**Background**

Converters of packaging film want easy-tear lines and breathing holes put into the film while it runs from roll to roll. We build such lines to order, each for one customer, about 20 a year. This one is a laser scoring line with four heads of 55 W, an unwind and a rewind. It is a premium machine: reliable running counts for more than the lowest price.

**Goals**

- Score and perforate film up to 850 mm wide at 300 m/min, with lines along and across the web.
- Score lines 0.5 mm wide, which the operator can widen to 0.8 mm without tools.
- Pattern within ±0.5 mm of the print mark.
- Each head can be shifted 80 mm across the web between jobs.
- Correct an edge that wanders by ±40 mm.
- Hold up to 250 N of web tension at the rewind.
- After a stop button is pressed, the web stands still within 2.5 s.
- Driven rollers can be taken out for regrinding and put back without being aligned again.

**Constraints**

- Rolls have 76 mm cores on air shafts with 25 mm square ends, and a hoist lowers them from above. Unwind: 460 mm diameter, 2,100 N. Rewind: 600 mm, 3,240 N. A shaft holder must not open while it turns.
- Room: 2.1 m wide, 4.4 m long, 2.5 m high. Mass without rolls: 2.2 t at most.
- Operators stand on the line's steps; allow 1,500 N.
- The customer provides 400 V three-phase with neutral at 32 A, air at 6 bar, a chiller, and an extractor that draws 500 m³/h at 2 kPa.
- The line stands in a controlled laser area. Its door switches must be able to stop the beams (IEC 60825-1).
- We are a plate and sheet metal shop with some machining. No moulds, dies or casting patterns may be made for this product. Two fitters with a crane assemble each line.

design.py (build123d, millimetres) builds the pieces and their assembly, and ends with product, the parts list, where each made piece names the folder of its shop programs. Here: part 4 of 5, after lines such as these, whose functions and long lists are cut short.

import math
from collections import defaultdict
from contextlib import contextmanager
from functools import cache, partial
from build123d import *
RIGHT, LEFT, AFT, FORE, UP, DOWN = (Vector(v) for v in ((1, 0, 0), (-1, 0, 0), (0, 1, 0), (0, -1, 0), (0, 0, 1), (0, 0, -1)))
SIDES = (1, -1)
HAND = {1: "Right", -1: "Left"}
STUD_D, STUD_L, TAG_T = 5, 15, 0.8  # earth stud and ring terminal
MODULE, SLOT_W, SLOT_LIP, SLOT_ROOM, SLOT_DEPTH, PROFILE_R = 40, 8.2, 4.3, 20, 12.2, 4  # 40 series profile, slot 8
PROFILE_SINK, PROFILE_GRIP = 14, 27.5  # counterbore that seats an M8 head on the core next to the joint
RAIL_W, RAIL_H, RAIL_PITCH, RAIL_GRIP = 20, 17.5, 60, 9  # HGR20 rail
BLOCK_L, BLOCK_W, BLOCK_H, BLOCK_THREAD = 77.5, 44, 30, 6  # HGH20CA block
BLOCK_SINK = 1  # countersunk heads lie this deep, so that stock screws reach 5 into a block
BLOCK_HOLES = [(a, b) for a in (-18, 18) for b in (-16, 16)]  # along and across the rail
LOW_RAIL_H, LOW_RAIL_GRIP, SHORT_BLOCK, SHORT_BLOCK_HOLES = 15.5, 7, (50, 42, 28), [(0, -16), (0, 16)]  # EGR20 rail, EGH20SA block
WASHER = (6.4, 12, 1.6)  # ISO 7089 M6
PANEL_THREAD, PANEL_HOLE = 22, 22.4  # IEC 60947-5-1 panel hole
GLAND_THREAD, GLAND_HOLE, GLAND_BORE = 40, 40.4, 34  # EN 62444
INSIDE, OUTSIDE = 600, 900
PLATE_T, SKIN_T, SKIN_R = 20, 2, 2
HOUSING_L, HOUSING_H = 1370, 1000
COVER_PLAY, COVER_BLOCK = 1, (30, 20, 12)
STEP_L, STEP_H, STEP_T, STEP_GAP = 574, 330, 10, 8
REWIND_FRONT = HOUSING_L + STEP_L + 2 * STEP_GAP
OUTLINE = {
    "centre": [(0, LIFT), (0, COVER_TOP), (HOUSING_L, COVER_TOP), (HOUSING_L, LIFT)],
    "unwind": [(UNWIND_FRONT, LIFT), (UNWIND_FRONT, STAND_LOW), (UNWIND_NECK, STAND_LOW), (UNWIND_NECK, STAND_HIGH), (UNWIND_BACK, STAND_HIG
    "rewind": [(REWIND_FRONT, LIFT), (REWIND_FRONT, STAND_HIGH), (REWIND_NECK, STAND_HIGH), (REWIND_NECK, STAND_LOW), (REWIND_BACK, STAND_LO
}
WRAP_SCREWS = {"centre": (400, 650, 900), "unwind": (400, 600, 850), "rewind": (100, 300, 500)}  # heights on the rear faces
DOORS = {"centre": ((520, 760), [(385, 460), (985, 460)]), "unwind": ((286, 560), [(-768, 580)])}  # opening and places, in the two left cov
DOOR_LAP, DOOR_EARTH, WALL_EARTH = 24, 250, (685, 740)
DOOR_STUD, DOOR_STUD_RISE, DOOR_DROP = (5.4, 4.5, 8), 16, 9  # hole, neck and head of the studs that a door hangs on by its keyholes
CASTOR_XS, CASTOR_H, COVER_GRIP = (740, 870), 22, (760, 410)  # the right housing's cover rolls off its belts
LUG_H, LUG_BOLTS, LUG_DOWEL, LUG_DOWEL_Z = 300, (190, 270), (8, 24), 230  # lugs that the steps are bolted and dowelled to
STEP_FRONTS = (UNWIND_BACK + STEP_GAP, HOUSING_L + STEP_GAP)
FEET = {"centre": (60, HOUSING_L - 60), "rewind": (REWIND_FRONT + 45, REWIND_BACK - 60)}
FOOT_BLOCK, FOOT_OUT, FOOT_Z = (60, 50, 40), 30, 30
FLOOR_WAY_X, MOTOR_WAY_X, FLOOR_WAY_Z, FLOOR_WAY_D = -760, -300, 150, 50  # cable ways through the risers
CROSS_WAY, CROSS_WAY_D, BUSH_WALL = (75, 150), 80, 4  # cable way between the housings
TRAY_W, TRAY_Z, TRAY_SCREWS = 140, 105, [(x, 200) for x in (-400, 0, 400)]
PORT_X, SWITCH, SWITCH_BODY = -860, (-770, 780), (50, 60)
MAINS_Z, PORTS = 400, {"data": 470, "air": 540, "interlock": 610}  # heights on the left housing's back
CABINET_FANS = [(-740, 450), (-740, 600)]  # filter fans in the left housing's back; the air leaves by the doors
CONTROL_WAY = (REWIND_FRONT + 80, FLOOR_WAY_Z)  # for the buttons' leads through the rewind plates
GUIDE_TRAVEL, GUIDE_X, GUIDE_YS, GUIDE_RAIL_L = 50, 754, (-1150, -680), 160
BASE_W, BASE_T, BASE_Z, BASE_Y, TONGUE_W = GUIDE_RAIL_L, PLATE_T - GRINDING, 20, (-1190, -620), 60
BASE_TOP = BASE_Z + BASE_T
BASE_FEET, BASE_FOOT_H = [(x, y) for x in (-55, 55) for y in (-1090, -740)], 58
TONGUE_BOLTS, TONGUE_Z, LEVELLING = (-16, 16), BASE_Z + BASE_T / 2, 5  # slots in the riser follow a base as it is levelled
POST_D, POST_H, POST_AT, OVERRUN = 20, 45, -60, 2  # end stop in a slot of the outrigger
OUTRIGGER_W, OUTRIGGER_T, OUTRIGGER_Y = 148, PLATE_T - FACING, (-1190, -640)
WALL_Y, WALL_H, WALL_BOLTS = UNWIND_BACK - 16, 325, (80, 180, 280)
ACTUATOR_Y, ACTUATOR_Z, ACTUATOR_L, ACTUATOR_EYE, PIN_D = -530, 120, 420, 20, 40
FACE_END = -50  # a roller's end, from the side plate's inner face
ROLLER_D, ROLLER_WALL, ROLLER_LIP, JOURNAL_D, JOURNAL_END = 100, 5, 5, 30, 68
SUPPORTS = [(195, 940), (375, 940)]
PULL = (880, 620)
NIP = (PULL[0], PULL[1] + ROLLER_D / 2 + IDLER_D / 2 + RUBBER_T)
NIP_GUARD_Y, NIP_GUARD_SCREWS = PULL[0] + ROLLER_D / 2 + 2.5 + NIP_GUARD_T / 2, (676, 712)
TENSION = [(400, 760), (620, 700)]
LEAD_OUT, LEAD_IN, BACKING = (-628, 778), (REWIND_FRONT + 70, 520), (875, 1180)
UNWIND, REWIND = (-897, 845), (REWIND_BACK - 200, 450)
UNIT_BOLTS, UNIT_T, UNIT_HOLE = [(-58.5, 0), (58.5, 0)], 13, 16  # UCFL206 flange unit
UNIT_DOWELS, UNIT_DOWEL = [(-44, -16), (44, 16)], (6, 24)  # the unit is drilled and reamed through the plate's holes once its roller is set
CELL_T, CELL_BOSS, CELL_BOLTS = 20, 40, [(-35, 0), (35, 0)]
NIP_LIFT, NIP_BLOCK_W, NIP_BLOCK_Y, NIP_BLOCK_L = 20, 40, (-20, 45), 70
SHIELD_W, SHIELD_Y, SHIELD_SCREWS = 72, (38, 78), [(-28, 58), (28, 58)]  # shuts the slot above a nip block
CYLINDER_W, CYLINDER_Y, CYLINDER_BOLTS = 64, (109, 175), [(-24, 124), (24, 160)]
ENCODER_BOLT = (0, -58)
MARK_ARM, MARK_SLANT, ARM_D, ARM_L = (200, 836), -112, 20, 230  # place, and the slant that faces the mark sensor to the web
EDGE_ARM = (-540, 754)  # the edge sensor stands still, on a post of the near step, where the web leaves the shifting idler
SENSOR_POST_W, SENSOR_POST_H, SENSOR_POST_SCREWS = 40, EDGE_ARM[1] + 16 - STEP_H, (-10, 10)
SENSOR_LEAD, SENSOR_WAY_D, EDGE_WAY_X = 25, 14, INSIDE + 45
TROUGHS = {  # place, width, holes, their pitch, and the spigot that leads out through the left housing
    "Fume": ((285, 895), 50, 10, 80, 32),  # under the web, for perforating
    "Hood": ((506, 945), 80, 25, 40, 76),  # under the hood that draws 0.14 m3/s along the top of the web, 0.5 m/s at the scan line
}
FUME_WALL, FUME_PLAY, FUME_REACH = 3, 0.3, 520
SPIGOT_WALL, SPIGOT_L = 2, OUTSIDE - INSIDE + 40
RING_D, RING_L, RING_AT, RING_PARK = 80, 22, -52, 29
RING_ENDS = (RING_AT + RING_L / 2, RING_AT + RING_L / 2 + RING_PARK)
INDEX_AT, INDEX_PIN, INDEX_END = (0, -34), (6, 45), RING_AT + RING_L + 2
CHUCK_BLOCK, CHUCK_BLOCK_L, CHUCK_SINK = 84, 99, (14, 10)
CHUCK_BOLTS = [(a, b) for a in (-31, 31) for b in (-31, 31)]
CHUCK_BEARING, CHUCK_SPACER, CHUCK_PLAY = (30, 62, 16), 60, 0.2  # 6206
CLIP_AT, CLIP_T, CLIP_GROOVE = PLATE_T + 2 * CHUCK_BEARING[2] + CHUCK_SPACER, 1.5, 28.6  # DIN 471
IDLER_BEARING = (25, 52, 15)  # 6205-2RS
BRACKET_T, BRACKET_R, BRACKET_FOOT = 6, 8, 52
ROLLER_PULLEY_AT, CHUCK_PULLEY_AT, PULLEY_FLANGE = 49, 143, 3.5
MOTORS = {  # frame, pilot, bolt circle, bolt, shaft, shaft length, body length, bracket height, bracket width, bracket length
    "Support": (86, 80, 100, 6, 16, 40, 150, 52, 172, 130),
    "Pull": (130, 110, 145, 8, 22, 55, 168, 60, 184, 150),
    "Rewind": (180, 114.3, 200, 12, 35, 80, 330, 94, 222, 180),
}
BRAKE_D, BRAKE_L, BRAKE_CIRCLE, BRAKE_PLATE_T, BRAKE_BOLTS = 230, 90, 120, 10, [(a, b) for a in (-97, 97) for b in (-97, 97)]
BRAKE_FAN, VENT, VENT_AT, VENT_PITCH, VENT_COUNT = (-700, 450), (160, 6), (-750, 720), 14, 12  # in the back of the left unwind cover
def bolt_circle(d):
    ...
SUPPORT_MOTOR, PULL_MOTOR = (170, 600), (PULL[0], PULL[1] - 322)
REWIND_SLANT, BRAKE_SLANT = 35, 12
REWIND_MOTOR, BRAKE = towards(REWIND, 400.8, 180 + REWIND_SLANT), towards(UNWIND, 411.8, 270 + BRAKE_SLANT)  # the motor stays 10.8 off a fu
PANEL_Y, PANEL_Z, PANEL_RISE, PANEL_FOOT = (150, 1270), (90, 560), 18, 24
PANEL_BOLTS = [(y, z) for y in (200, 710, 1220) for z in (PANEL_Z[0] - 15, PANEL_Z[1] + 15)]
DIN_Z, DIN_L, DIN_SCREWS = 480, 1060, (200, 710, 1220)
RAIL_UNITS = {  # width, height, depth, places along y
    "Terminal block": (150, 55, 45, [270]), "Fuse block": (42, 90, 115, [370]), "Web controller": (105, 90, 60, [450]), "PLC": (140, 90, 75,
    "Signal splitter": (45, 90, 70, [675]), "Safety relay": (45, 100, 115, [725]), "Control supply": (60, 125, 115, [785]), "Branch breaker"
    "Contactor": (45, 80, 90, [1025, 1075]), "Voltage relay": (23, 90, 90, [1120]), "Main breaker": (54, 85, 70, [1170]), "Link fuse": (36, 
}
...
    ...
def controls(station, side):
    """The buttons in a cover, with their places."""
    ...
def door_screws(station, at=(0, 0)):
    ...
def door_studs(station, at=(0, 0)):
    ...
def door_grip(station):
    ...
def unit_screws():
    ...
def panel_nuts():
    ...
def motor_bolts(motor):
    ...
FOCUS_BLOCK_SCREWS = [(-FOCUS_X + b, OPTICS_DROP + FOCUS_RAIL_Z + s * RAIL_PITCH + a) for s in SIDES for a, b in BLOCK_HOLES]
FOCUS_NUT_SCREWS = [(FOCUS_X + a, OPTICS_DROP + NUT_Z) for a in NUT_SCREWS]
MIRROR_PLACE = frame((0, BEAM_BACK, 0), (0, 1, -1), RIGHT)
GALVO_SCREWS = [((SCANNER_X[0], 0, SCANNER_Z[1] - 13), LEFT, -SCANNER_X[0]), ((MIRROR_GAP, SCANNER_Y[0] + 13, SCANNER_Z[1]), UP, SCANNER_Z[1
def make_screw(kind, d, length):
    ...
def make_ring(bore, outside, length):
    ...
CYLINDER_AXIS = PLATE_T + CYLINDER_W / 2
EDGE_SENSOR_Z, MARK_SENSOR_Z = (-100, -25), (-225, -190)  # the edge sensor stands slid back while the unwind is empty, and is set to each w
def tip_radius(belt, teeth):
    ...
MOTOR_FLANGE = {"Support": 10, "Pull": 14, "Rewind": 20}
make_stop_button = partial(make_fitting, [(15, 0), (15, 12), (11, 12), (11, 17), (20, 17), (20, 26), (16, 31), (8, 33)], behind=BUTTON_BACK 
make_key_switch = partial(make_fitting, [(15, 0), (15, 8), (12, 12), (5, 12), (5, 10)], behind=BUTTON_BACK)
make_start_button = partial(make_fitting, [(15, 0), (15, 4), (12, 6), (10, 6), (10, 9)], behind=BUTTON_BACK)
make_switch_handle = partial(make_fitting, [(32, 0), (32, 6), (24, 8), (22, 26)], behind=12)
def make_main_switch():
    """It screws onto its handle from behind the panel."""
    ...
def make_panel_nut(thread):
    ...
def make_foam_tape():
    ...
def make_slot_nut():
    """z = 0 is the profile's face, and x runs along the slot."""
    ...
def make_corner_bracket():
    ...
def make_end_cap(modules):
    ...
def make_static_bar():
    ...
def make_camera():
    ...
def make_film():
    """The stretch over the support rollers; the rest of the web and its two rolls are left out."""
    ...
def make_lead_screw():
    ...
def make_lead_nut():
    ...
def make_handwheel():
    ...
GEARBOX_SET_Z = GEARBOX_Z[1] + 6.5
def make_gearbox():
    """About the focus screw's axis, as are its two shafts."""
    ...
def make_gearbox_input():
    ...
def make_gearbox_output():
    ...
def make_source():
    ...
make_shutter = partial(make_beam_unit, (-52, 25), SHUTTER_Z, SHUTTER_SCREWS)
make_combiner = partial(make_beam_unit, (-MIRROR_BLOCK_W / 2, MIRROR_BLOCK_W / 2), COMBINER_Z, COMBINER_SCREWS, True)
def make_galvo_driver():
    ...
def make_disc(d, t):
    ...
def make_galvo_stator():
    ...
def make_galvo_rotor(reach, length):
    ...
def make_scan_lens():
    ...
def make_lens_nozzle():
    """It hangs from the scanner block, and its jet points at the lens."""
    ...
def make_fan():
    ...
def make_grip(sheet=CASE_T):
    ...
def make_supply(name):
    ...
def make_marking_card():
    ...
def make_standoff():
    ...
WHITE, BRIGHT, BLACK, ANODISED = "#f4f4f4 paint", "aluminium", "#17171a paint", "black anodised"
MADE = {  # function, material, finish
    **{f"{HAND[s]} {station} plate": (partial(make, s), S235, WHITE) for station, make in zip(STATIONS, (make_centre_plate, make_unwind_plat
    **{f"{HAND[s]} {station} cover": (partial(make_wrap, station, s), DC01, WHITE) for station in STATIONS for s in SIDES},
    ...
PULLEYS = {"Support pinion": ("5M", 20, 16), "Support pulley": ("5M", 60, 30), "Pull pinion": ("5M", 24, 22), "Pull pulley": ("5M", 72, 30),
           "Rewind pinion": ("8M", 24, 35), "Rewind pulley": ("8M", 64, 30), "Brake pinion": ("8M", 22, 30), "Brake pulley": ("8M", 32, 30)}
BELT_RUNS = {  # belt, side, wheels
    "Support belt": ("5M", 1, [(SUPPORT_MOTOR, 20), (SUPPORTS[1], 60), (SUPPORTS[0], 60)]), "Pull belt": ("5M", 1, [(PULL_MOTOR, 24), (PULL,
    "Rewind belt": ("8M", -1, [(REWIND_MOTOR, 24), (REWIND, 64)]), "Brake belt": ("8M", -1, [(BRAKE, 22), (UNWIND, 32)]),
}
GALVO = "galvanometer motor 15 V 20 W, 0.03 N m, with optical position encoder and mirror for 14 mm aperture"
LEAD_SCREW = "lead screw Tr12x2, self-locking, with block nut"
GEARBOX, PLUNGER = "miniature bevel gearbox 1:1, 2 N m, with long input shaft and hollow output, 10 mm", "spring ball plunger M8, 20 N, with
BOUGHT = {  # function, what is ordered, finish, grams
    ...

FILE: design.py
    "Port nut": (partial(make_panel_nut, GLAND_THREAD), "panel nut M40 x 1.5", "black plastic", 5),
    "Main switch": (make_main_switch, "main switch 3-pole 400 V 32 A, with neutral and earth terminals", "grey plastic", 180),
    "Switch handle": (make_switch_handle, "padlockable rotary handle 22 mm", "#e0202a plastic", 50),
    "Earth stud": (partial(make_disc, STUD_D, STUD_L), f"STUD M{STUD_D}x{STUD_L}", None, None),
    "Ring terminal": (partial(make_ring, STUD_D + 0.3, 2 * STUD_D, TAG_T), "toothed ring terminal M5 for the earth lead", "brass", 0.4),
    "Foam tape": (make_foam_tape, "double-sided acrylic foam tape 9 x 1", "grey plastic", 8),
    "Slot nut": (make_slot_nut, "T-slot nut M6 for slot 8", "zinc steel", 11),
    "Corner bracket": (make_corner_bracket, "die-cast corner bracket 40 x 40", BRIGHT, 50),
    "End cap": (partial(make_end_cap, 1), "profile end cap 40 x 40", "black plastic", 7),
    "Beam end cap": (partial(make_end_cap, 2), "profile end cap 40 x 80", "black plastic", 14),
    "Static bar": (make_static_bar, "ionising static bar 24 V 8 W, 1160 mm", "#d2d2d4 plastic", 1100),
    "Camera": (make_camera, "contact line-scan inspection camera with light, 120 mm line, PoE 12 W", BLACK, 1600),
    "Film": (make_film, "packaging film, 850 mm wide", "#1c6fbd plastic", 45),
    "Focus screw": (make_lead_screw, LEAD_SCREW, "steel", 95),
    "Focus nut": (make_lead_nut, LEAD_SCREW, "brass", 210),
    "Focus gearbox": (make_gearbox, GEARBOX, BLACK, 130),
    "Focus gearbox input": (make_gearbox_input, GEARBOX, "steel", 200),
    "Focus gearbox output": (make_gearbox_output, GEARBOX, "steel", 40),
    "Handwheel": (make_handwheel, "handwheel 40 mm with gravity position indicator, 10 mm bore", "black plastic", 50),
    "Laser source": (make_source, "RF CO2 laser source 55 W, water-cooled, 48 V 18 A", BRIGHT, 7000),
    "Shutter": (make_shutter, "solenoid beam shutter 24 V 3 W, spring-closed", BLACK, 220),
    "Beam combiner": (make_combiner, "ZnSe beam combiner with red pointer 5 V", BLACK, 230),
    "Galvo driver": (make_galvo_driver, "two-axis galvanometer driver, XY2-100, +-15 V 5 A", "grey paint", 450),
    "Turning mirror": (partial(make_disc, MIRROR_D, MIRROR_T), "coated silicon mirror 25 x 3", "gold", 3.5),
    "Beam expander": (partial(make_disc, EXPANDER_D - 0.06, EXPANDER_L - 0.1), "ZnSe beam expander 3x, 30 mm barrel", BLACK, 60),
    "Galvo": (make_galvo_stator, GALVO, "steel", 170),
    "X scan mirror": (partial(make_galvo_rotor, SCANNER_Z[1] - GALVO_SEAT, 16), GALVO, "gold", 22),
    "Y scan mirror": (partial(make_galvo_rotor, -SCANNER_Y[0] - GALVO_SEAT, 38), GALVO, "gold", 25),
    "Scan lens": (make_scan_lens, f"ZnSe f-theta lens f 375, working distance {WORKING_DISTANCE}, 300 x 300 mm field, M85 x 1", BLACK, 420),
    "Lens nozzle": (make_lens_nozzle, "flat-jet air nozzle M5 with two push-in ports for 6 mm hose", "brass", 35),
    "Fan": (make_fan, "fan 120 x 25 mm, 24 V 4 W, with finger guard", "black plastic", 190),
    "Filter fan": (make_fan, "filter fan 120 x 25 mm, 24 V 4 W, 80 m3/h, with finger guard and mat", "black plastic", 210),
    "Grip": (make_grip, "snap-in recessed grip 110 x 28", "black plastic", 18),
    "Stop button": (make_stop_button, "emergency stop button 22 mm, three break contacts 24 V", "#e0202a plastic", 45),
    "Stop plate": (partial(make_ring, PANEL_HOLE, 60, 1), "emergency stop legend plate 60 mm", "#f2c800 plastic", 3),
    "Key switch": (make_key_switch, "key switch 22 mm, 24 V", "black plastic", 45),
    "Start button": (make_start_button, "lit push button 22 mm, 24 V", "#1d9c86 plastic", 30),
    "Reset button": (make_start_button, "lit push button 22 mm, 24 V, blue", "#1c5fbd plastic", 30),
    "Jog button": (make_start_button, "hold-to-run push button 22 mm, 24 V", "black plastic", 30),
    "Mains terminals": (partial(make_supply, "Mains terminals"), "covered feed-through terminal block 400 V 16 A, five poles", "grey plastic", 110),
    "Laser supply": (partial(make_supply, "Laser supply"), "fanless power supply 230 V to 48 V 21 A, 1000 W in forced air, 240 x 115 x 41", BRIGHT, 1750),
    "Scanner supply": (partial(make_supply, "Scanner supply"), "power supply 230 V to +-15 V 5 A, 150 W", BRIGHT, 600),
    "Marking card": (make_marking_card, "on-the-fly marking controller, XY2-100, 5 V", "grey paint", 160),
    "Standoff": (make_standoff, f"STANDOFF M3x{STANDOFF_L}", None, None),
}
SCREW_STANDARDS = {"Cap screw": "ISO4762", "Button screw": "ISO7380", "Countersunk screw": "ISO10642", "Set screw": "ISO4026"}
CAP, BUTTON, SUNK, SET = SCREW_STANDARDS


@cache
def shape(name):
    return (MADE.get(name) or BOUGHT[name])[0]()


# ================================================================ Putting it together
PLACES, BODIES, JOINS, ORDER, LATCHES = defaultdict(list), defaultdict(list, frame=[]), [], [], {}
here, steps, groups = [(Location(), "frame")], [ORDER], defaultdict(int)


@contextmanager
def at(place=Location(), body=None):
    """What is fitted inside lies relative to this place, and moves with this body."""
    here.append((here[-1][0] * place, body or here[-1][1]))
    yield
    here.pop()


def seen(way):
    return [round(v, 6) + 0 for v in (Location((0, 0, 0), here[-1][0].orientation) * Pos(way)).position]


def copy(name, place=Location(), body=None):
    PLACES[name].append(here[-1][0] * (place if isinstance(place, Location) else Pos(place)))
    label = f"{name}-{len(PLACES[name])}"
    BODIES[body or here[-1][1]].append(label)
    return label


def put(copies, way=UP, travel=150, **more):
    """One step of the assembly: the copies come in from way."""
    steps[-1].append({"put": list(copies), **({"from": seen(way), "travel": travel} if way else {}), **more})
    return copies


def fit(name, place=Location(), way=UP, travel=150, body=None, **more):
    return put([copy(name, place, body)], way, travel, **more)[0]


@contextmanager
def aside(name, way=UP, travel=300, **more):
    """What is fitted inside is built on the bench, and comes in as one."""
    groups[name] += 1
    name = f"{name} {groups[name]}"
    steps.append([])
    yield
    inner = steps.pop()
    steps[-1].append({"group": name, "steps": inner})
    put([f"@{name}"], way, travel, **more)


def join(kind, first, *others):
    JOINS.extend([first, other, kind] for other in others)


def screws(kind, d, length, points, out=UP, body=None, travel=None, locked=False):
    name = f"{kind} M{d}x{length}" + " with thread lock" * locked
    BOUGHT[name] = (partial(make_screw, kind, d, length), f"{SCREW_STANDARDS[kind]} M{d}x{length}", "zinc steel", None)
    return put([copy(name, frame(point, out), body) for point in points], out, travel or length + 5)


def set_screw(d, length, tip, out, body=None, travel=None):
    return screws(SET, d, length, [Vector(tip) + out * length], out, body, travel, locked=True)[0]


def nuts(size, points, out=UP, travel=20):
    put([copy(f"Hex nut M{size}", frame(point, out)) for point in points], out, travel)


def clinch_nuts(sheet, size, points, out):
    join("press", sheet, *put([copy(f"Clinch nut M{size}", frame(point, out)) for point in points], out, 10))  # clinched, as are the studs and standoffs


def earth_stud(sheet, point, way, t):
    """From the sheet's far face, with its ring terminal and nut."""
    with at(frame(point, way)):
        join("press", sheet, fit("Earth stud", way=DOWN, travel=20))
        fit("Ring terminal", (0, 0, t), travel=20)
        nuts(STUD_D, [(0, 0, t + TAG_T)])


def lifted(points, z):
    return [(*point, z) for point in points]


def slot_nuts(points, out, along, travel, body=None):
    return put([copy("Slot nut", frame(point, out, along), body) for point in points], along, travel)


def corner_screws(corner, a, b, hole=ANGLE_HOLE, grip=ANGLE_T):
    for u, v in ((a, b), (b, a)):
        screws(CAP, 6, 16, [Vector(corner) + u * hole + v * grip], v, travel=45 if hole > MODULE else None)


def corner_bracket(corner, a, b):
    fit("Corner bracket", frame(corner, b, a), (a + b).normalized(), 30)
    corner_screws(corner, a, b)


def panel_fitting(name, point, out, t, nut="Panel nut"):
    fitting = fit(name, frame(point, out), out, 60)
    fit(nut, frame(Vector(point) - out * t, -out), -out, 50)
    return fitting


def button(name, point, out, t):
    """A stop button stands on its yellow plate."""
    plate = name == "Stop button"
    if plate:
        fit("Stop plate", frame(point, out), out, 20)
    panel_fitting(name, Vector(point) + out * plate, out, t + plate)


def dowels(size, points, out, part, travel=None):
    """They are driven in from out, until their ends lie at the points."""
    d, length = size
    join("press", part, *put([copy(f"Dowel {d}x{length}", frame(point, -out)) for point in points], out, travel or length + 5))


def bush(name, point, out, plate):
    join("snap", fit(name, frame(point, out), out, 40), plate)


def pulley(name, z, body, keyed=True):
    """On a shaft along z, with its key and set screw."""
    belt, teeth, bore = PULLEYS[name]
    if keyed:
        fit("Key", (0, 0, z), AFT, 20, body)
    wheel = fit(name, (0, 0, z), UP if z > 0 else DOWN, 60, body)
    set_screw(5, 5, (bore / 2 - 0.01, 0, z), RIGHT, body, tip_radius(belt, teeth))
    return wheel


def belt(name, z):
    _, side, wheels = BELT_RUNS[name]
    return fit(name, axle(side, wheels[0][0]) * Pos(0, 0, z), None, in_place="wound")  # an endless belt, laid over its pulleys before the slots tension it


def side_plate(station, side):
    """A plate with its levelling feet."""
    plate = fit(f"{HAND[side]} {station} plate", (side * INSIDE, 0, 0))
    feet = [frame((side * (INSIDE + PLATE_T), y, 0), UP, RIGHT * side) for y in FEET[station]]
    join("weld", plate, *put([copy("Foot block", foot * Pos(0, 0, FOOT_Z)) for foot in feet], RIGHT * side))
    put([copy("Levelling foot", foot * Pos(FOOT_OUT, 0, 0)) for foot in feet], DOWN)
    nuts(16, [(foot * Pos(FOOT_OUT, 0, FOOT_Z + FOOT_BLOCK[2])).position for foot in feet], travel=30)
    return plate


def step_bolts(station, side, y, out):
    x = side * (INSIDE + PLATE_T / 2)
    screws(CAP, 10, 30, [(x, y, z) for z in LUG_BOLTS], out)
    dowels(LUG_DOWEL, [(x, y, LUG_DOWEL_Z)], out, f"{HAND[side]} {station} plate-1")


def idler(place, body, way=UP, travel=500, rubber=False, kind="Idler"):
    """A tube that turns on a fixed shaft between the side plates. The pressure roller's thick shaft is shut in by its second hub."""
    width = IDLER_BEARING[2]
    with aside("idler", way, travel):
        tube = fit(f"{kind} tube", axle(1, place, x=0), body=body)
        if rubber:
            join("glue", tube, fit("Rubber cover", axle(1, place, x=0), RIGHT, 2 * INSIDE, body))
        for side in SIDES:
            with at(axle(side, place)):
                hub = fit("Idler hub", travel=90, body=body)
                _, outer = put([copy("Idler bearing inner", (0, 0, FACE_END - width)), copy("Idler bearing outer", (0, 0, FACE_END - width), body)], UP, 75)
                join("glue", tube, hub)
                join("press", hub, outer)
            if kind == "Pressure" and side > 0:
                with aside("pressure shaft", LEFT, 2 * INSIDE):
                    core = fit("Pressure core", axle(1, place, x=0))
                    join("weld", core, *[fit("Pressure stub", axle(s, place), RIGHT * s, 60) for s in SIDES])
        if kind == "Idler":
            fit("Idler shaft", axle(1, place, x=0), LEFT, 2 * INSIDE)
        for side in SIDES:
            fit("Idler spacer", axle(side, place) * Pos(0, 0, (FACE_END - 0.5) / 2), RIGHT * side, 60)


def idler_screws(place, grip):
    for side in SIDES:
        screws(CAP, 10, grip + 20, [(side * (INSIDE + grip), *place)], RIGHT * side, locked=True)


def flange_bearing(side, place, way):
    with at(axle(side, place)):
        put([copy("Flange bearing"), copy("Flange bearing insert", body=DRIVEN[place])], way, 60)


def flange_screws(side, place):
    with at(axle(side, place)):
        screws(CAP, 14, 50, lifted(UNIT_BOLTS, PLATE_T), locked=True)
        nuts(14, lifted(UNIT_BOLTS, -UNIT_T), DOWN)


def flange_pins(plate):
    """From outside: the round dowel, then the diamond pin, flush with the plate and with its lands square to the line between the two."""
    (first, second), travel = UNIT_DOWELS, PLATE_T + UNIT_T + 5
    dowels(UNIT_DOWEL, [(*first, UNIT_DOWEL[1] - UNIT_T)], UP, plate, travel)
    pin = fit("Diamond pin", frame((*second, PLATE_T), DOWN, Vector(second) - Vector(first)), UP, travel)
    join("glue", plate, pin)  # medium-strength anaerobic retaining compound, on the shank only


def motor(name, side, place, turn=0):
    """A motor on its bracket, with its pinion."""
    *_, bolt, _, _, _, height, _, _ = MOTORS[name]
    top, rotor = PLATE_T + height, f"{name.lower()} motor rotor"
    with at(axle(side, place, turn)):
        if name == "Rewind":
            fit("Rewind motor bracket", (0, 0, PLATE_T))
            screws(CAP, 8, 20, lifted(bracket_bolts(name), PLATE_T + BRACKET_T), locked=True)
            flange = frame((0, 0, top - BRACKET_T), DOWN, LEFT)
            put([copy("Rewind motor", flange), copy("Rewind motor rotor", flange, rotor)], DOWN, 250)
            screws(CAP, bolt, 45, lifted(motor_bolts(name), top))
            nuts(bolt, lifted(motor_bolts(name), top - BRACKET_T - MOTOR_FLANGE[name]), DOWN, 330)
            return pulley("Rewind pinion", CHUCK_PULLEY_AT, rotor, keyed=False)
        with aside("motor", UP, 150):
            put([copy(f"{name} motor", (0, 0, top)), copy(f"{name} motor rotor", (0, 0, top), rotor)])
            with at(Pos(0, 0, top)):
                pinion = pulley(f"{name} pinion", ROLLER_PULLEY_AT - top, rotor, keyed=False)
            fit(f"{name} motor bracket", (0, 0, PLATE_T), DOWN, 80)
            heads = lifted(motor_bolts(name), top + MOTOR_FLANGE[name])
            if bolt > BRACKET_T:
                screws(CAP, bolt, 35, heads)
                nuts(bolt, lifted(motor_bolts(name), top - BRACKET_T), DOWN)
            else:
                screws(CAP, bolt, MOTOR_FLANGE[name] + BRACKET_T, heads, locked=True)
        screws(CAP, 8, 20, lifted(bracket_bolts(name), PLATE_T + BRACKET_T), locked=True)
    return pinion


def latch(name):
    """The ring on a chuck's nose. Gives its stop screw."""
    z = RING_ENDS[0]
    with at(body=name):
        with aside("latch ring", DOWN, 40):
            fit("Latch ring", (0, 0, RING_AT))
            fit("Latch tongue", (0, 0, RING_AT), UP, 30)
            screws(SUNK, 6, 20, [(0, RING_D / 2 - BLOCK_SINK, z)], AFT, locked=True)
        return screws(SET, 8, 16, [(RING_D / 2, 0, z)], RIGHT, locked=True)[0]


def winder(station, place):
    """Two chucks and the air shaft that drops into them."""
    width, body, parked, rings = CHUCK_BEARING[2], f"{station} shaft", {}, {}
    for side in SIDES:
        with at(axle(side, place)):
            inners = []
            dowels(INDEX_PIN, [(*INDEX_AT, INDEX_END)], DOWN, f"{HAND[side]} {station} plate-1")
            with aside("chuck bearing", UP, 80):
                fit("Chuck block", (0, 0, PLATE_T))
                for z in (CLIP_AT - width, PLATE_T):
                    inner, _ = put([copy("Chuck bearing inner", (0, 0, z), body), copy("Chuck bearing outer", (0, 0, z))], DOWN, CHUCK_BLOCK_L)
                    inners.append(inner)
                    if z > PLATE_T:
                        fit("Bearing spacer", (0, 0, PLATE_T + width), DOWN, CHUCK_BLOCK_L)
            screws(CAP, 8, 100, lifted(CHUCK_BOLTS, PLATE_T + CHUCK_BLOCK_L - CHUCK_SINK[1]), travel=115, locked=True)
            spindle = fit("Chuck spindle", way=DOWN, travel=200, body=body)
            join("press", spindle, *inners)
            join("snap", fit("Circlip", (0, 0, CLIP_AT), UP, 120, body), spindle)
            ring = f"{station} ring {HAND[side].lower()}"
            rings[ring] = (axle(side, place) * Pos(0, 0, RING_ENDS[0]), spindle, latch(ring))
            parked |= dict.fromkeys(BODIES[ring], seen(UP * RING_PARK))
    # To change a roll both rings are slid back and the shaft is lifted out; here it is one body with its spindles
    fit("Air shaft", axle(1, place, x=0), UP, 600, body, aside=parked)
    for ring, (chuck, spindle, stop) in rings.items():
        with at(chuck * frame((0, 0, 0), LEFT)):
            _, ball = put([copy("Ring plunger", body=ring), copy("Ring plunger ball", body=f"{ring} ball")], UP, 20)
        LATCHES[ring] = (chuck, spindle, stop, ball)


def wall_fan(name, place, back):
    with at(frame((place[0], back - SKIN_T, place[1]), AFT)):
        fit(name, way=DOWN, travel=60)
        screws(BUTTON, 4, 10, lifted(FAN_SCREWS, SKIN_T))


def cover(station, side):
    """The two covers that cables pass stay on, and have doors; the others slide off, the rewind's once their buttons are unplugged."""
    back, wired = OUTLINE[station][-1][0], side < 0 and station in DOORS
    with aside("cover", RIGHT * side, 400):
        wrap = fit(f"{HAND[side]} {station} cover", (side * INSIDE, 0, 0))
        wall = fit(f"{station.title()} {'door' if wired else 'cover'} wall", (side * (OUTSIDE - SKIN_T / 2) - SKIN_T / 2, 0, 0), RIGHT * side)
        blocks = put([copy("Cover block", frame((side * (INSIDE + PLATE_T), *place), RIGHT * side, AFT)) for place in cover_blocks(station)], AFT, 50)
        join("weld", wrap, wall, *blocks)
        if wired:
            clinch_nuts(wall, 5, [(SKIN_T - OUTSIDE, *screw) for place in DOORS[station][1] for screw in door_screws(station, place)], RIGHT)
            join("press", wall, *put([copy("Door stud", frame((-OUTSIDE, *stud), LEFT)) for place in DOORS[station][1] for stud in door_studs(station, place)], LEFT, 10))
            for point, out in wrap_ways(station):
                panel_fitting("Cable gland", Vector(point) + LEFT * INSIDE - out * SKIN_T, -out, SKIN_T, "Port nut")
        if wired and station == "unwind":
            wall_fan("Fan", BRAKE_FAN, back)
        if wired and station == "centre":
            earth_stud(wall, (-OUTSIDE, *WALL_EARTH), RIGHT, SKIN_T)
            panel_fitting("Switch handle", (SWITCH[0], back, SWITCH[1]), AFT, SKIN_T, "Main switch")
            panel_fitting("Mains gland", (PORT_X, back, MAINS_Z), AFT, SKIN_T, "Mains nut")
            for name, z in zip(("Data socket", "Bulkhead fitting", "Interlock socket"), PORTS.values()):
                panel_fitting(name, (PORT_X, back, z), AFT, SKIN_T)
            for place in CABINET_FANS:
                wall_fan("Filter fan", place, back)
        if station == "centre" and not wired:
            feet = [(x, y) for x in CASTOR_XS for y in (SKIN_T + COVER_BLOCK[1] / 2, back - SKIN_T - COVER_BLOCK[1] / 2)]
            join("weld", wrap, *put([copy("Cover block", foot) for foot in lifted(feet, CASTOR_H)], DOWN, 50))
            put([copy("Cover castor", foot) for foot in lifted(feet, 0)], DOWN, 30)
            join("snap", wrap, fit("Door grip", frame((COVER_GRIP[0], back, COVER_GRIP[1]), AFT, RIGHT), AFT, 40))
        for name, point in controls(station, side):
            button(name, point, AFT, SKIN_T)
    screws(BUTTON, 5, 12, [(side * (INSIDE + PLATE_T / 2), back, z) for z in WRAP_SCREWS[station]], AFT)
    screws(SUNK, 6, 30, [(side * INSIDE, *place) for place in cover_blocks(station)], LEFT * side)
    for y, z in DOORS[station][1] if wired else ():
        with aside("door", None, path=[[0, 0, DOOR_DROP], [-100, 0, 0]]):
            door = fit(f"{station.title()} door", (-OUTSIDE - SKIN_T, y, z))
            join("snap", door, fit("Door grip", frame((-OUTSIDE - SKIN_T, y, z + door_grip(station)), LEFT, UP), LEFT, 40))
            if station == "centre":
                earth_stud(door, (-OUTSIDE - SKIN_T, y, z + DOOR_EARTH), RIGHT, SKIN_T)
        screws(BUTTON, 5, 8, [(-OUTSIDE - SKIN_T, *screw) for screw in door_screws(station, (y, z))], LEFT)


def fume_trough(name):
    place, width, *_ = TROUGHS[name]
    under = -width / 2
    with at(Pos(0, *place)):
        with aside("fume trough", DOWN, 400):
            trough = fit(f"{name} trough")
            if name == "Hood":
                join("weld", trough, fit("Fume hood", way=AFT))
            for side in SIDES:
                x = side * (INSIDE - ANGLE_HOLE)
                fit("Corner bracket", frame((side * INSIDE, 0, under), DOWN, LEFT * side), DOWN, 30)
                screws(CAP, 6, 16, [(x, 0, under - ANGLE_T)], DOWN)
                fit("Hex nut M6", (x, 0, under + FUME_WALL), None, path=[seen(UP * 10), seen(RIGHT * side * 50)])
        for side in SIDES:
            screws(CAP, 6, 16, [(side * (INSIDE - ANGLE_T), 0, under - ANGLE_HOLE)], LEFT * side)
    join("glue", "Left centre plate-1", fit(f"{name} spigot", axle(-1, place) * Pos(0, 0, SPIGOT_L / 2), LEFT, 60))


def sensor(name, place, z):
    """A sensor, clamped on its arm."""
    with at(place):
        with aside("sensor", DOWN, 100):
            fit("Sensor arm", (0, 0, -ARM_L))
            fit(name, way=DOWN, travel=ARM_L)
            set_screw(6, 8, (0, -ARM_D / 2, middle(z)), FORE)
        screws(CAP, 8, 40, [(0, 0, PLATE_T)], locked=True)


DRIVEN = {SUPPORTS[0]: "front support roller", SUPPORTS[1]: "rear support roller", PULL: "pull roller"}

def centre_station():
    near, far = STEP_FRONTS
    with aside("step"):
        tread = fit("Step tread", (0, near, STEP_H - STEP_T))
        front, rear = put([copy("Front riser", (0, near, 0)), copy("Step riser", (0, near + STEP_L - STEP_T, 0))], DOWN)
        join("weld", tread, front, rear)
        join("weld", front, fit("Anchor pin", frame((-ACTUATOR_L, near + STEP_T, ACTUATOR_Z), AFT), DOWN, 200))
    fit("Cable trough", (0, -STEP_GAP, 0), AFT)
    screws(BUTTON, 5, 12, [(x, SKIN_T - STEP_GAP, z) for x, z in TRAY_SCREWS], AFT)
    with aside("plate", RIGHT, 400):
        side_plate("centre", 1)
        for place in DRIVEN:
            flange_bearing(1, place, DOWN)
            flange_screws(1, place)
    step_bolts("centre", 1, -STEP_GAP - STEP_T, FORE)
    with aside("step", AFT):
        tread = fit("Step tread", (0, far, STEP_H - STEP_T))
        front, rear = put([copy("Step riser", (0, y, 0)) for y in (far, far + STEP_L - STEP_T)], DOWN)
        join("weld", tread, front, rear)
        bush("Riser bush", (MOTOR_WAY_X, far + STEP_L - STEP_T, FLOOR_WAY_Z), AFT, rear)
    step_bolts("centre", 1, far + STEP_T, AFT)
    # Each roller comes with its left bearing, and lies on a trestle until the left plate has closed on the bearings' flat feet.
    for place, body in DRIVEN.items():
        with aside("roller", LEFT, 300):
            tube = fit("Roller tube", axle(1, place, x=0), body=body)
            for side, name in zip(SIDES, ("Roller journal", "Idle journal")):
                join("weld", tube, fit(name, axle(side, place), RIGHT * side, 60, body))
            flange_bearing(-1, place, UP)
    with aside("plate", LEFT, 400):
        side_plate("centre", -1)
    step_bolts("centre", -1, -STEP_GAP - STEP_T, FORE)
    step_bolts("centre", -1, far + STEP_T, AFT)
    for place in DRIVEN:
        flange_screws(-1, place)
    for side in SIDES:
        for place, body in DRIVEN.items():
            with at(axle(side, place)):
                set_screw(6, 8, (0, JOURNAL_D / 2 - 0.015, -35), AFT, body)
                flange_pins(f"{HAND[side]} centre plate-1")

    for name in TROUGHS:
        fume_trough(name)
    for side in SIDES:
        bush("Cable bush", (side * INSIDE, *CROSS_WAY), RIGHT * side, f"{HAND[side]} centre plate-1")
    bush("Sensor bush", (INSIDE, *mark_lead()), RIGHT, "Right centre plate-1")
    fit("Nip guard", (0, NIP_GUARD_Y, 0), AFT, 500)
    for side in SIDES:
        screws(CAP, 6, 35, [(side * (INSIDE + PLATE_T), NIP_GUARD_Y, z) for z in NIP_GUARD_SCREWS], RIGHT * side)
    for place, body in zip(TENSION, ("entry tension roller", "exit tension roller")):
        for side in SIDES:
            with at(axle(side, place)):
                fit("Load cell", travel=60)
                screws(CAP, 6, 30, lifted(CELL_BOLTS, PLATE_T + CELL_T))
        idler(place, body, *((FORE, 600) if place == TENSION[0] else (UP, 500)))
        idler_screws(place, PLATE_T + CELL_T)
    with at(body="nip"):
        idler(NIP, "pressure roller", rubber=True, kind="Pressure")
        for side in SIDES:
            fit("Nip block", axle(side, NIP), RIGHT * side, 60)
        idler_screws(NIP, NIP_BLOCK_L)
    for side in SIDES:
        with at(axle(side, NIP)):
            fit("Floating joint", frame((0, NIP_BLOCK_Y[1], CYLINDER_AXIS), AFT), AFT, 30, "nip")
            put([copy("Nip cylinder"), copy("Nip cylinder rod", body="nip")], AFT, 100)
            screws(CAP, 6, 70, lifted(CYLINDER_BOLTS, PLATE_T + CYLINDER_W - 4))
            fit("Nip shield", (0, 0, -SKIN_T), DOWN, 20)
            screws(BUTTON, 5, 12, lifted(SHIELD_SCREWS, -SKIN_T), DOWN)
    sensor("Mark sensor", axle(1, MARK_ARM, MARK_SLANT), MARK_SENSOR_Z)
    with at(axle(-1, SUPPORTS[0])):
        fit("Encoder stub", travel=80, body=DRIVEN[SUPPORTS[0]])
        screws(CAP, 8, 90, [(0, 0, JOURNAL_END)], body=DRIVEN[SUPPORTS[0]], locked=True)
        put([copy("Line encoder"), copy("Line encoder hub", body=DRIVEN[SUPPORTS[0]])], UP, 70)
        screws(BUTTON, 6, 12, [(*ENCODER_BOLT, PLATE_T + 2.5)])
        set_screw(6, 8, (JOURNAL_D / 2 - 0.015, 0, 58), RIGHT, DRIVEN[SUPPORTS[0]])

    for place, body in DRIVEN.items():
        with at(axle(1, place)):
            pulley("Pull pulley" if place == PULL else "Support pulley", ROLLER_PULLEY_AT, body)
    for name, place in (("Support", SUPPORT_MOTOR), ("Pull", PULL_MOTOR)):
        motor(name, 1, place)
        belt(f"{name} belt", ROLLER_PULLEY_AT)

    with at(axle(-1, (0, 0)) * Pos(0, 0, PLATE_T)):
        with aside("control panel", UP, 300):
            panel = fit("Control panel")
            clinch_nuts(panel, 4, [(-y, z, PANEL_RISE - SKIN_T) for y, z in panel_nuts()], DOWN)
            earth_stud(panel, (-PANEL_EARTH[0], PANEL_EARTH[1], PANEL_RISE - SKIN_T), UP, SKIN_T)
            rail = fit("DIN rail", (-middle(PANEL_Y), DIN_Z, PANEL_RISE))
            screws(BUTTON, 4, 8, [(-y, DIN_Z, PANEL_RISE + 1) for y in DIN_SCREWS])
            join("snap", rail, *put([copy(name, (-y, DIN_Z, PANEL_RISE)) for name, unit in RAIL_UNITS.items() for y in unit[3]], UP, 200))
            put([copy(name, (-y, z, PANEL_RISE)) for name, unit in PANEL_UNITS.items() for y, z in unit[3]], UP, 200)
            screws(BUTTON, 4, 8, [(-y, z, PANEL_RISE + 3) for y, z in unit_screws()])
        screws(BUTTON, 6, 12, [(-y, z, SKIN_T) for y, z in PANEL_BOLTS])
        with at(Pos(-PLATE_EARTH[0], PLATE_EARTH[1], 0)):
            fit("Ring terminal", travel=20)
            screws(BUTTON, STUD_D, 10, [(0, 0, TAG_T)])
    for side in SIDES:
        cover("centre", side)
    fit("Film", travel=300)


def unwind_stand():
    stand, top = "unwind stand", BASE_TOP + SHORT_BLOCK[2]
    for side in SIDES:
        with at(Pos(side * GUIDE_X, 0, 0)):
            with aside("slide base", FORE, 200):
                post = (side * POST_AT, middle(OUTRIGGER_Y))
                fit("Slide base", (0, 0, BASE_Z))
                put([copy("Base foot", foot) for foot in lifted(BASE_FEET, 0)], DOWN)
                nuts(16, lifted(BASE_FEET, BASE_TOP), travel=30)
                fit("Stop post", frame((*post, BASE_TOP + POST_H), DOWN))
                screws(CAP, 10, 35, [(*post, BASE_Z)], DOWN, locked=True)
                for y in GUIDE_YS:
                    put([copy("Stand rail", (0, y, BASE_TOP)), copy("Stand block", (0, y, BASE_TOP), stand)])
                screws(CAP, 5, 20, [(s * RAIL_PITCH, y, BASE_TOP + LOW_RAIL_GRIP) for s in SIDES for y in GUIDE_YS], travel=40)
            screws(CAP, 8, 25, [(x, STEP_FRONTS[0] + STEP_T, TONGUE_Z) for x in TONGUE_BOLTS], AFT)
    with at(body=stand):
        for side in SIDES:
            with aside("plate", UP, 1000):
                plate = fit(f"{HAND[side]} unwind plate", (side * INSIDE, 0, 0))
                join("weld", plate, fit("Outrigger", frame((side * (INSIDE + PLATE_T), middle(OUTRIGGER_Y), top), UP, RIGHT * side), RIGHT * side))
            screws(CAP, 5, 25, [(side * GUIDE_X + a, y + b, top + OUTRIGGER_T) for y in GUIDE_YS for a, b in SHORT_BLOCK_HOLES], locked=True)
        with aside("cross wall", FORE, 800):
            wall = fit("Cross wall", (0, WALL_Y, 0))
            join("weld", wall, fit("Push pin", frame((0, WALL_Y + PLATE_T / 2, ACTUATOR_Z), AFT), AFT))
        for side in SIDES:
            screws(CAP, 8, 40, [(side * (INSIDE + PLATE_T), WALL_Y, z) for z in WALL_BOLTS], RIGHT * side)
    place = (0, ACTUATOR_Y, ACTUATOR_Z)
    put([copy("Edge actuator", place), copy("Edge actuator rod", place, stand)], None, path=[[0, 80, 0], [-1000, 0, 0]])
    for x, body in ((-ACTUATOR_L, "frame"), (0, stand)):
        screws(CAP, 10, 40, [(x, ACTUATOR_Y + ACTUATOR_EYE / 2, ACTUATOR_Z)], AFT, body, locked=True)
    with at(body=stand):
        idler(LEAD_OUT, "lead-out idler")
        idler_screws(LEAD_OUT, PLATE_T)
        winder("unwind", UNWIND)
        with at(axle(-1, UNWIND)):
            pulley("Brake pulley", CHUCK_PULLEY_AT, "unwind shaft")
        with at(axle(-1, BRAKE)):
            foot = PLATE_T + BRAKE_PLATE_T
            with aside("brake", UP, 200):
                fit("Brake plate", (0, 0, PLATE_T))
                put([copy("Powder brake", (0, 0, foot)), copy("Powder brake rotor", (0, 0, foot), "brake rotor")])
                screws(SUNK, 8, 20, lifted(bolt_circle(BRAKE_CIRCLE), PLATE_T), DOWN, locked=True)
            screws(CAP, 8, 20, lifted(BRAKE_BOLTS, foot), locked=True)
            pulley("Brake pinion", CHUCK_PULLEY_AT, "brake rotor", keyed=False)
        belt("Brake belt", CHUCK_PULLEY_AT)
        for side in SIDES:
            cover("unwind", side)
    # The post stands behind the right cover's screws; in service the stand is run aside to reach them.
    x, y = INSIDE + PLATE_T / 2, EDGE_ARM[0]
    fit("Sensor post", (x, y, STEP_H))
    screws(CAP, 8, 30, [(x, y + b, STEP_H - STEP_T) for b in SENSOR_POST_SCREWS], DOWN)
    bush("Tread bush", (EDGE_WAY_X, y, STEP_H - STEP_T), UP, "Step tread-1")
    sensor("Edge sensor", axle(1, EDGE_ARM), EDGE_SENSOR_Z)


def rewind_stand():
    for side in SIDES:
        with aside("plate", AFT, 300):
            side_plate("rewind", side)
        step_bolts("rewind", side, REWIND_FRONT - STEP_GAP - STEP_T, FORE)
        bush("Sensor bush", (side * INSIDE, *CONTROL_WAY), RIGHT * side, f"{HAND[side]} rewind plate-1")
    idler(LEAD_IN, "lead-in idler")
    idler_screws(LEAD_IN, PLATE_T)
    winder("rewind", REWIND)
    with at(axle(-1, REWIND)):
        pulley("Rewind pulley", CHUCK_PULLEY_AT, "rewind shaft")
    motor("Rewind", -1, REWIND_MOTOR, 90 - REWIND_SLANT)
    belt("Rewind belt", CHUCK_PULLEY_AT)
    for side in SIDES:
        cover("rewind", side)


def end_cap(name, point, out, profile_copy, x_dir=RIGHT):
    join("press", profile_copy, fit(name, frame(point, out, x_dir), out, 30))  # its ribbed peg is drawn plain


def gantry_side(side):
    x, inner, inward = side * POST_X, side * SPAN / 2, LEFT * side
    front, rear = POST_YS
    fit("Post", (x, front, FRAME_TOP))
    put([copy("Rung", frame((x, front + MODULE, z), AFT, LEFT)) for z in RUNG_ZS], AFT)
    screws(CAP, 8, 45, [(x, front + MODULE - PROFILE_GRIP, z + b) for z in RUNG_ZS for _, b in cores(2)], FORE, travel=110)
    fit("Post", Pos(x, rear, FRAME_TOP) * Rot(0, 0, 180), AFT)
    screws(CAP, 8, 45, [(x, rear - MODULE + PROFILE_GRIP, z + b) for z in RUNG_ZS for _, b in cores(2)], AFT, travel=110)
    screws(SUNK, 8, 30, [(x, y + b, HOUSING_H) for y in POST_YS for _, b in cores(2)], DOWN)
    rail = fit("Base rail", frame((x - side * MODULE, 0, FRAME_TOP + MODULE / 2), AFT, LEFT), inward, 50)
    screws(CAP, 8, 40, [(x - side * MODULE, y, FRAME_TOP + PROFILE_GRIP) for y in BASE_RAIL_SCREWS], travel=60)
    end_cap("End cap", (x - side * MODULE, 0, FRAME_TOP + MODULE / 2), FORE, rail)
    fit("Web guard", (side * GUARD_X, FRAME_L / 2, FRAME_TOP))
    screws(SUNK, 5, 20, [(side * GUARD_X, FRAME_L / 2 + k * GUARD_SCREW, HOUSING_H) for k in SIDES], DOWN)
    slot_nuts([(inner, CROSS_YS[0], z) for z in FRONT_SCREWS + SKIRT_SCREWS] + [(inner, CROSS_YS[1], POST_TOP - BRACE_HOLE)], inward, UP, 400)
    if side < 0:
        lugs = [Vector(x, rear + MODULE, MONITOR_Z + z) for z in MONITOR_SCREWS]
        slot_nuts(lugs, AFT, UP, 450)
        fit("Coolant monitor", frame((x, rear + MODULE, MONITOR_Z), AFT, LEFT), AFT)
        screws(BUTTON, 6, 12, [lug + AFT * 3 for lug in lugs], AFT)
    with aside("side beam"):
        beam = fit(f"{HAND[side]} side beam", frame((x, BEAM_Y[0], BEAM_Z), AFT, LEFT))
        slot_nuts([(x, y + MODULE / 2 + ANGLE_HOLE, BEAM_TOP) for y in CASE_RAIL_YS], UP, AFT, 400)
        put([copy("Upper post", (x, y, BEAM_TOP)) for y in CASE_RAIL_YS])
        screws(CAP, 8, 45, [(x, y, BEAM_TOP - PROFILE_GRIP) for y in CASE_RAIL_YS], DOWN, travel=110)
        slot_nuts([(x, y + MODULE / 2, BEAM_TOP + ANGLE_HOLE) for y in CASE_RAIL_YS], AFT, UP, 130)
        slot_nuts([(inner, y, BEAM_TOP + UPPER_POST_L - ANGLE_HOLE) for y in CASE_RAIL_YS], inward, UP, 50)
        for y in CASE_RAIL_YS:
            corner_bracket((x, y + MODULE / 2, BEAM_TOP), AFT, UP)
        end_cap("Beam end cap", (x, BEAM_Y[0], BEAM_Z), FORE, beam)
    screws(CAP, 8, 45, [(x, y, POST_TOP + PROFILE_GRIP) for y in BEAM_SCREW_YS], travel=110)


STOP_XS = [HEAD_XS[0] - HEAD_PITCH + STOP_X] + [x + STOP_X for x in HEAD_XS]  # the leftmost stop


def gantry():
    slot = CARRIAGE_Z + SLOT_Z
    with aside("gantry", UP, 400):
        fit("Base frame", (0, 0, HOUSING_H))
        for side in SIDES:
            gantry_side(side)
        for y in CROSS_YS:
            with aside("cross beam", UP, 400):
                fit("Cross beam", frame((-SPAN / 2, y, BEAM_Z), RIGHT, AFT))
                fit("Nut bar", (0, y, BEAM_TOP), RIGHT, SPAN)
                put([copy("Head rail", (0, y, BEAM_TOP))] + [copy("Guide block", (x, y, BEAM_TOP), f"head {k}") for k, x in enumerate(HEAD_XS, 1)])
                screws(CAP, 5, 20, [(x, y, BEAM_TOP + RAIL_GRIP) for x in HEAD_RAIL_SCREWS], travel=40)
                if y == CROSS_YS[0]:
                    nuts = [("Slot nut", x, "frame") for x in STOP_XS] + [("Clamp bar", x + middle(CLAMP_SCREWS), f"head {k}") for k, x in enumerate(HEAD_XS, 1)]
                    put([copy(name, frame((x, FRONT_Y, slot), FORE, RIGHT), body) for name, x, body in nuts], RIGHT, SPAN)
                    put([copy("Head stop", (x, FRONT_Y, slot)) for x in STOP_XS], FORE)
                    screws(BUTTON, 6, 20, [(x, FRONT_Y - CLAMP_T, slot) for x in STOP_XS], FORE)
                else:
                    slot_nuts([(s * (SPAN / 2 - BRACE_HOLE), y, POST_TOP) for s in SIDES], DOWN, RIGHT, SPAN)
        for side in SIDES:
            screws(CAP, 8, 45, [(side * (SPAN / 2 + PROFILE_GRIP), y, BEAM_Z + b) for y in CROSS_YS for _, b in cores(2)], RIGHT * side, travel=70)
            corner = (side * SPAN / 2, CROSS_YS[1], POST_TOP)
            fit("Brace", frame(corner, DOWN, LEFT * side), AFT, 100)
            corner_screws(corner, LEFT * side, DOWN, BRACE_HOLE, BRACE_GRIP)
    for side in SIDES:
        screws(CAP, 8, 30, [(side * POST_X, y, FRAME_TOP) for y in FRAME_BOLTS], travel=80)


def scanner(k):
    """The two mirrors and the lens, from the first mirror's middle."""
    fit("Scanner block")
    seats = (frame((0, 0, SCANNER_Z[1] - GALVO_SEAT), UP, (1, -1, 0)), frame((MIRROR_GAP, SCANNER_Y[0] + GALVO_SEAT, 0), FORE, (1, 0, -1)))
    for axis, place, (mouth, out, depth) in zip("XY", seats, GALVO_SCREWS):
        with at(place):
            put([copy("Galvo"), copy(f"{axis} scan mirror", body=f"{axis} mirror {k}")], UP, 100)
        set_screw(6, 25, Vector(mouth) - out * (depth - GALVO_D / 2 + 0.02), out, travel=45)
    fit("Lens nozzle", (*NOZZLE_AT, SCANNER_Z[0]), DOWN, 20)
    with at(frame((MIRROR_GAP, 0, SCANNER_Z[0]), DOWN, RIGHT)):
        fit("Lens ring")
        screws(SUNK, 3, 12, lifted(LENS_RING_SCREWS, LENS_RING_T), travel=30)
        fit("Scan lens")


def optics(k):
    def on(points, y):
        return [(x, y, z) for x, z in points]

    fit("Optical plate", way=AFT)
    screws(SUNK, 5, 14, on(FOCUS_BLOCK_SCREWS, OPTICS_T - BLOCK_SINK), AFT)
    screws(SUNK, 5, 20, on(FOCUS_NUT_SCREWS, OPTICS_T - BLOCK_SINK), AFT)
    screws(SET, 6, 12, on(SOURCE_JACKS, OPTICS_T + SOURCE_GAP - 12), FORE)
    fit("Laser source", way=AFT)
    put([copy("Washer M6", frame(point, FORE)) for point in on(SOURCE_SCREWS, 0)], FORE, 10)
    screws(CAP, 6, 25, on(SOURCE_SCREWS, -WASHER[2]), FORE)
    put([copy(name) for name in ("Shutter", "Beam combiner", "Galvo driver")], AFT)
    screws(CAP, 4, 16, on(SHUTTER_SCREWS + COMBINER_SCREWS + DRIVER_SCREWS, 0), FORE)
    with aside("turning mirror", AFT, 150):
        fit("Mirror block")
        with at(MIRROR_PLACE):
            with aside("mirror holder", UP, 40):
                join("glue", fit("Mirror holder"), fit("Turning mirror", way=DOWN, travel=20))
                screws(SET, 3, 8, lifted(HOLDER_JACKS, 8 - HOLDER_GAP))
            screws(CAP, 3, 14, lifted(HOLDER_SCREWS, HOLDER_T))
    screws(SUNK, 4, 20, on(MIRROR_BLOCK_SCREWS, 0), FORE)
    with at(frame((0, 0, 0), FORE, RIGHT)):
        fit("Beam tube")
        fit("Beam expander", (0, 0, TUBE_L + TUBE_PILOT_L - EXPANDER_L))
    with aside("scanner", FORE, 300), at(Pos(0, SCANNER_AT, 0)):
        scanner(k)
    screws(CAP, 5, 80, on(TUBE_SCREWS, OPTICS_T), AFT)
    fit("Laser cover", way=AFT)
    for side, end in zip(SIDES, LASER_Z[::-1]):
        screws(BUTTON, 4, 10, [(side * LASER_W / 2, OPTICS_T / 2, z) for z in COVER_SCREWS], RIGHT * side)
        with at(frame((0, 0, end), UP * side, RIGHT * side)):
            fit("Laser cap", way=AFT)
            screws(SUNK, 4, 16, [(x, OPTICS_T / 2, CAP_T) for x in CAP_SCREWS])


def head(k, x):
    lift, wheel, spindle, axis = f"optics {k}", f"handwheel {k}", f"focus screw {k}", (FOCUS_X, COLUMN_BACK + BLOCK_H / 2)
    with at(Pos(x, 0, CARRIAGE_Z), f"head {k}"):
        with aside("carriage", UP, 150):
            bush("Carriage bush", (*CARRIAGE_WAY, 0), UP, fit("Carriage plate"))
            fit("Shaft bearing", frame((FOCUS_X, SHAFT_BEARING_Y, CARRIAGE_T), FORE, RIGHT))
            screws(SUNK, 5, 20, [(FOCUS_X + a, SHAFT_BEARING_Y, 0) for a in NUT_SCREWS], DOWN)
        screws(SUNK, 5, 16, [(a, CROSS_YS[0] + b, CARRIAGE_T - BLOCK_SINK) for a, b in BLOCK_HOLES if b > 0])
        fit("Corner block")
        screws(CAP, 5, 65, [(a, CROSS_YS[1] + b, CARRIAGE_T + CORNER_H) for a, b in BLOCK_HOLES])
        fit("Clamp bracket", (0, FRONT_Y, 0), FORE)
        screws(CAP, 5, 20, [(a, FRONT_Y - CLAMP_T, CARRIAGE_T / 2) for a in CLAMP_FIX], FORE)
        screws(BUTTON, 6, 20, [(a, FRONT_Y - CLAMP_T, SLOT_Z) for a in CLAMP_SCREWS], FORE)
        with aside("column", AFT, 330):
            fit("Column", (0, CARRIAGE_Y[1], 0))
            put([copy(name, (*axis, 0), body) for name, body in (("Focus gearbox", None), ("Focus gearbox input", wheel), ("Focus gearbox output", spindle))], AFT, 330)
            screws(SUNK, 5, 20, [(FOCUS_X + a, CARRIAGE_Y[1], GEARBOX_SCREW_Z) for a in NUT_SCREWS], FORE)
            with at(frame((-FOCUS_X, COLUMN_BACK, FOCUS_RAIL_Z), AFT, UP)):
                put([copy("Focus rail")] + [copy("Guide block", (s * RAIL_PITCH, 0, 0), lift) for s in SIDES])
                screws(CAP, 5, 20, [(2 * n * RAIL_PITCH, 0, RAIL_GRIP) for n in (-1, 0, 1)], travel=40)
            for z in BUSH_ZS:
                fit("Screw bearing", (FOCUS_X, COLUMN_BACK, z), UP, 220)
                screws(CAP, 5, 20, [(FOCUS_X + a, CARRIAGE_Y[1], z) for a in NUT_SCREWS], FORE)
                if z == BUSH_ZS[0]:
                    put([copy("Focus screw", (*axis, 0), spindle), copy("Focus nut", (*axis, NUT_Z), lift)])
                    set_screw(6, 6, (FOCUS_X + SPINDLE_D / 2 - 0.025, axis[1], GEARBOX_SET_Z), RIGHT, spindle, 20)
        screws(CAP, 6, 70, [(a, CARRIAGE_Y[1] - CORNER_L, z) for a, z in CORNER_SCREWS], FORE)
        with at(Pos(0, OPTICS_Y, -OPTICS_DROP), lift):
            optics(k)
        with at(frame((FOCUS_X, HANDWHEEL_Y, FOCUS_SHAFT_Z), FORE, RIGHT), wheel):
            fit("Handwheel")
            set_screw(6, 6, (0, SPINDLE_D / 2 - 0.025, 5), AFT, travel=20)


def control_case():
    back = CASE_D - CASE_T
    tray = fit("Case tray")
    join("weld", tray, *put([copy("Case strap", (s * STRAP_X, 0, 0)) for s in SIDES], DOWN))  # spot welds
    join("press", tray, *put([copy("Standoff", frame((BOARD_AT[0] + a, back, BOARD_AT[1] + b), FORE)) for a, b in BOARD_HOLES], AFT, 20))
    clinch_nuts(tray, 4, [(x, CASE_BACK, z) for x, z in HOOD_SCREWS], FORE)
    earth_stud(tray, (TRAY_EARTH[0], back, TRAY_EARTH[1]), FORE, SKIN_T)
    for x in CASE_WAYS:
        panel_fitting("Cable gland", (x, back, CASE_WAY_Z), AFT, SKIN_T, "Port nut")
    put([copy(name) for name in SUPPLIES], FORE, 400)
    screws(BUTTON, 4, 8, [(middle(x), y, 0) for x, _, _, ys in SUPPLIES.values() for y in ys], DOWN)
    fit("Marking card", frame((CARD_AT[0], CASE_BACK, CARD_AT[1]), FORE, RIGHT), FORE, 400)
    screws(BUTTON, 4, 8, [(CARD_AT[0] + a, back, CARD_AT[1]) for a in CARD_SCREWS], AFT)
    with at(frame((BOARD_AT[0], back - STANDOFF_L, BOARD_AT[1]), FORE, RIGHT)):
        fit("Interface board", travel=400)
        screws(BUTTON, 3, 6, lifted(BOARD_HOLES, BOARD[2]))
    with aside("hood", UP, 400):
        hood = fit("Case hood")
        join("weld", hood, fit("Case fan side", way=RIGHT), fit("Case vent side", way=LEFT))
        clinch_nuts(hood, 3, lifted(LIP_SCREWS, SKIN_T + CASE_T), UP)
        earth_stud(hood, (*HOOD_EARTH, CASE_H), DOWN, CASE_T)
        join("snap", hood, *put([copy("Grip", (x, CASE_D / 2, CASE_H)) for x in GRIP_XS], UP, 40))
        for name, x in BUTTONS.items():
            button(name, (x, 0, BUTTON_Z), FORE, CASE_T)
        fans = [axle(1, (y, FAN_Z), x=CASE_W / 2 - CASE_T) for y in FAN_YS]
        put([copy("Fan", place) for place in fans], None, path=[[-45, 0, 0], [0, 0, -200]])
        screws(BUTTON, 4, 10, [point for place in fans for point in spots(place, FAN_SCREWS, CASE_T)], RIGHT)
    screws(BUTTON, 4, 8, [(x, CASE_D, z) for x, z in HOOD_SCREWS], AFT)
    screws(BUTTON, 3, 6, lifted(LIP_SCREWS, 0), DOWN)


def case_shelf():
    front, rear = CASE_RAIL_YS
    under, straps = CASE_RAIL_Z - MODULE / 2, [x + s * STRAP_X for x in CASE_XS for s in SIDES]
    with aside("case rails", UP, 400):
        for y, out in ((front, FORE), (rear, AFT)):
            if y == rear:
                put([copy("Rail tie", frame((s * POST_X, front + MODULE / 2, CASE_RAIL_Z), AFT, RIGHT)) for s in SIDES], AFT)
            rail = fit("Case rail", frame((out.Y * CASE_RAIL_L / 2, y, CASE_RAIL_Z), LEFT * out.Y, UP), out)
            slot_nuts([(s * (SPAN / 2 - ANGLE_HOLE), y, under) for s in SIDES], DOWN, RIGHT, CASE_RAIL_L)
            face, side = ((y - MODULE / 2, CASE_RAIL_Z), FORE) if y == front else ((y, CASE_RAIL_Z + MODULE / 2), UP)
            slot_nuts([(x, *face) for x in straps], side, RIGHT, CASE_RAIL_L)
            for s in SIDES:
                end_cap("End cap", (s * CASE_RAIL_L / 2, y, CASE_RAIL_Z), RIGHT * s, rail, AFT)
        for y, out in ((front, FORE), (rear, AFT)):
            screws(CAP, 8, 45, [(s * POST_X, y + out.Y * (PROFILE_GRIP - MODULE / 2), CASE_RAIL_Z) for s in SIDES], out, travel=70)
    for side in SIDES:
        for y in CASE_RAIL_YS:
            corner_bracket((side * SPAN / 2, y, under), LEFT * side, DOWN)
    for x in CASE_XS:
        with aside("case", UP, 450), at(Pos(x, CASE_Y, CASE_Z)):
            control_case()
    screws(BUTTON, 6, 12, [(x, front - MODULE / 2 - STRAP_T, CASE_RAIL_Z) for x in straps], FORE)
    screws(BUTTON, 6, 12, [(x, rear, CASE_Z) for x in straps])


def stiffened(name, z):
    sheet = fit(name, (0, FRONT_Y, 0))
    join("weld", sheet, fit("Stiffener", (0, FRONT_Y + FRONT_T, z), AFT))  # spot welds
    return sheet

def front_guard():
    with aside("front panel", FORE, 200):
        panel = stiffened("Front panel", STIFFENER_ZS[0])
        tapes = put([copy("Foam tape", (0, FRONT_Y + FRONT_T, z + s * PANE_LAP / 2)) for z, s in zip(WINDOW_Z[::-1], SIDES)], AFT)
        for sheet in (panel, fit("Window pane", (0, FRONT_Y + FRONT_T + TAPE[1], middle(WINDOW_Z)), AFT)):
            join("glue", sheet, *tapes)
    with aside("skirt", FORE):
        stiffened("Skirt", STIFFENER_ZS[1])
    for side in SIDES:
        screws(BUTTON, 6, 12, [(side * (SPAN / 2 - FRONT_T), CROSS_YS[0], z) for z in FRONT_SCREWS + SKIRT_SCREWS], LEFT * side)


def inspection_station():
    y, x, deck, bars = BACKING[0], INSIDE + PLATE_T / 2, HOUSING_H + UPRIGHT_H, BAR_ARM_Z + BAR_ARM[2] / 2
    put([copy("Upright", (s * x, y, HOUSING_H)) for s in SIDES], UP, 300)
    screws(CAP, 8, 30, [(s * x, y + b, HOUSING_H + TOE_H) for s in SIDES for b in TOE_BOLTS])
    for side in SIDES:
        fit("Bar arm", (side * (INSIDE - BAR_ARM[0] / 2), y, BAR_ARM_Z), AFT, 400)
        screws(CAP, 6, 30, [(side * (INSIDE + PLATE_T), y + b, BAR_ARM_Z) for b in BAR_ARM_SCREWS], RIGHT * side)
    put([copy("Static bar", (0, b, bars)) for b in BAR_YS], UP, 300)
    screws(BUTTON, 4, 10, [(s * (INSIDE - BAR_ARM[0] / 2), b, bars + 3) for s in SIDES for b in BAR_YS])
    idler(BACKING, "backing roller", rubber=True)
    idler_screws(BACKING, PLATE_T)
    with aside("camera deck"):
        fit("Camera deck", (0, y, deck))
        put([copy("Camera", (a, CAMERA_Y, deck + DECK_T)) for a in CAMERA_XS])
        screws(SUNK, 5, 16, [(a + b, y, deck) for a in CAMERA_XS for b in CAMERA_SCREWS], DOWN)
    screws(SUNK, 6, 20, [(s * x, y + b, deck + DECK_T) for s in SIDES for b in DECK_SCREWS])
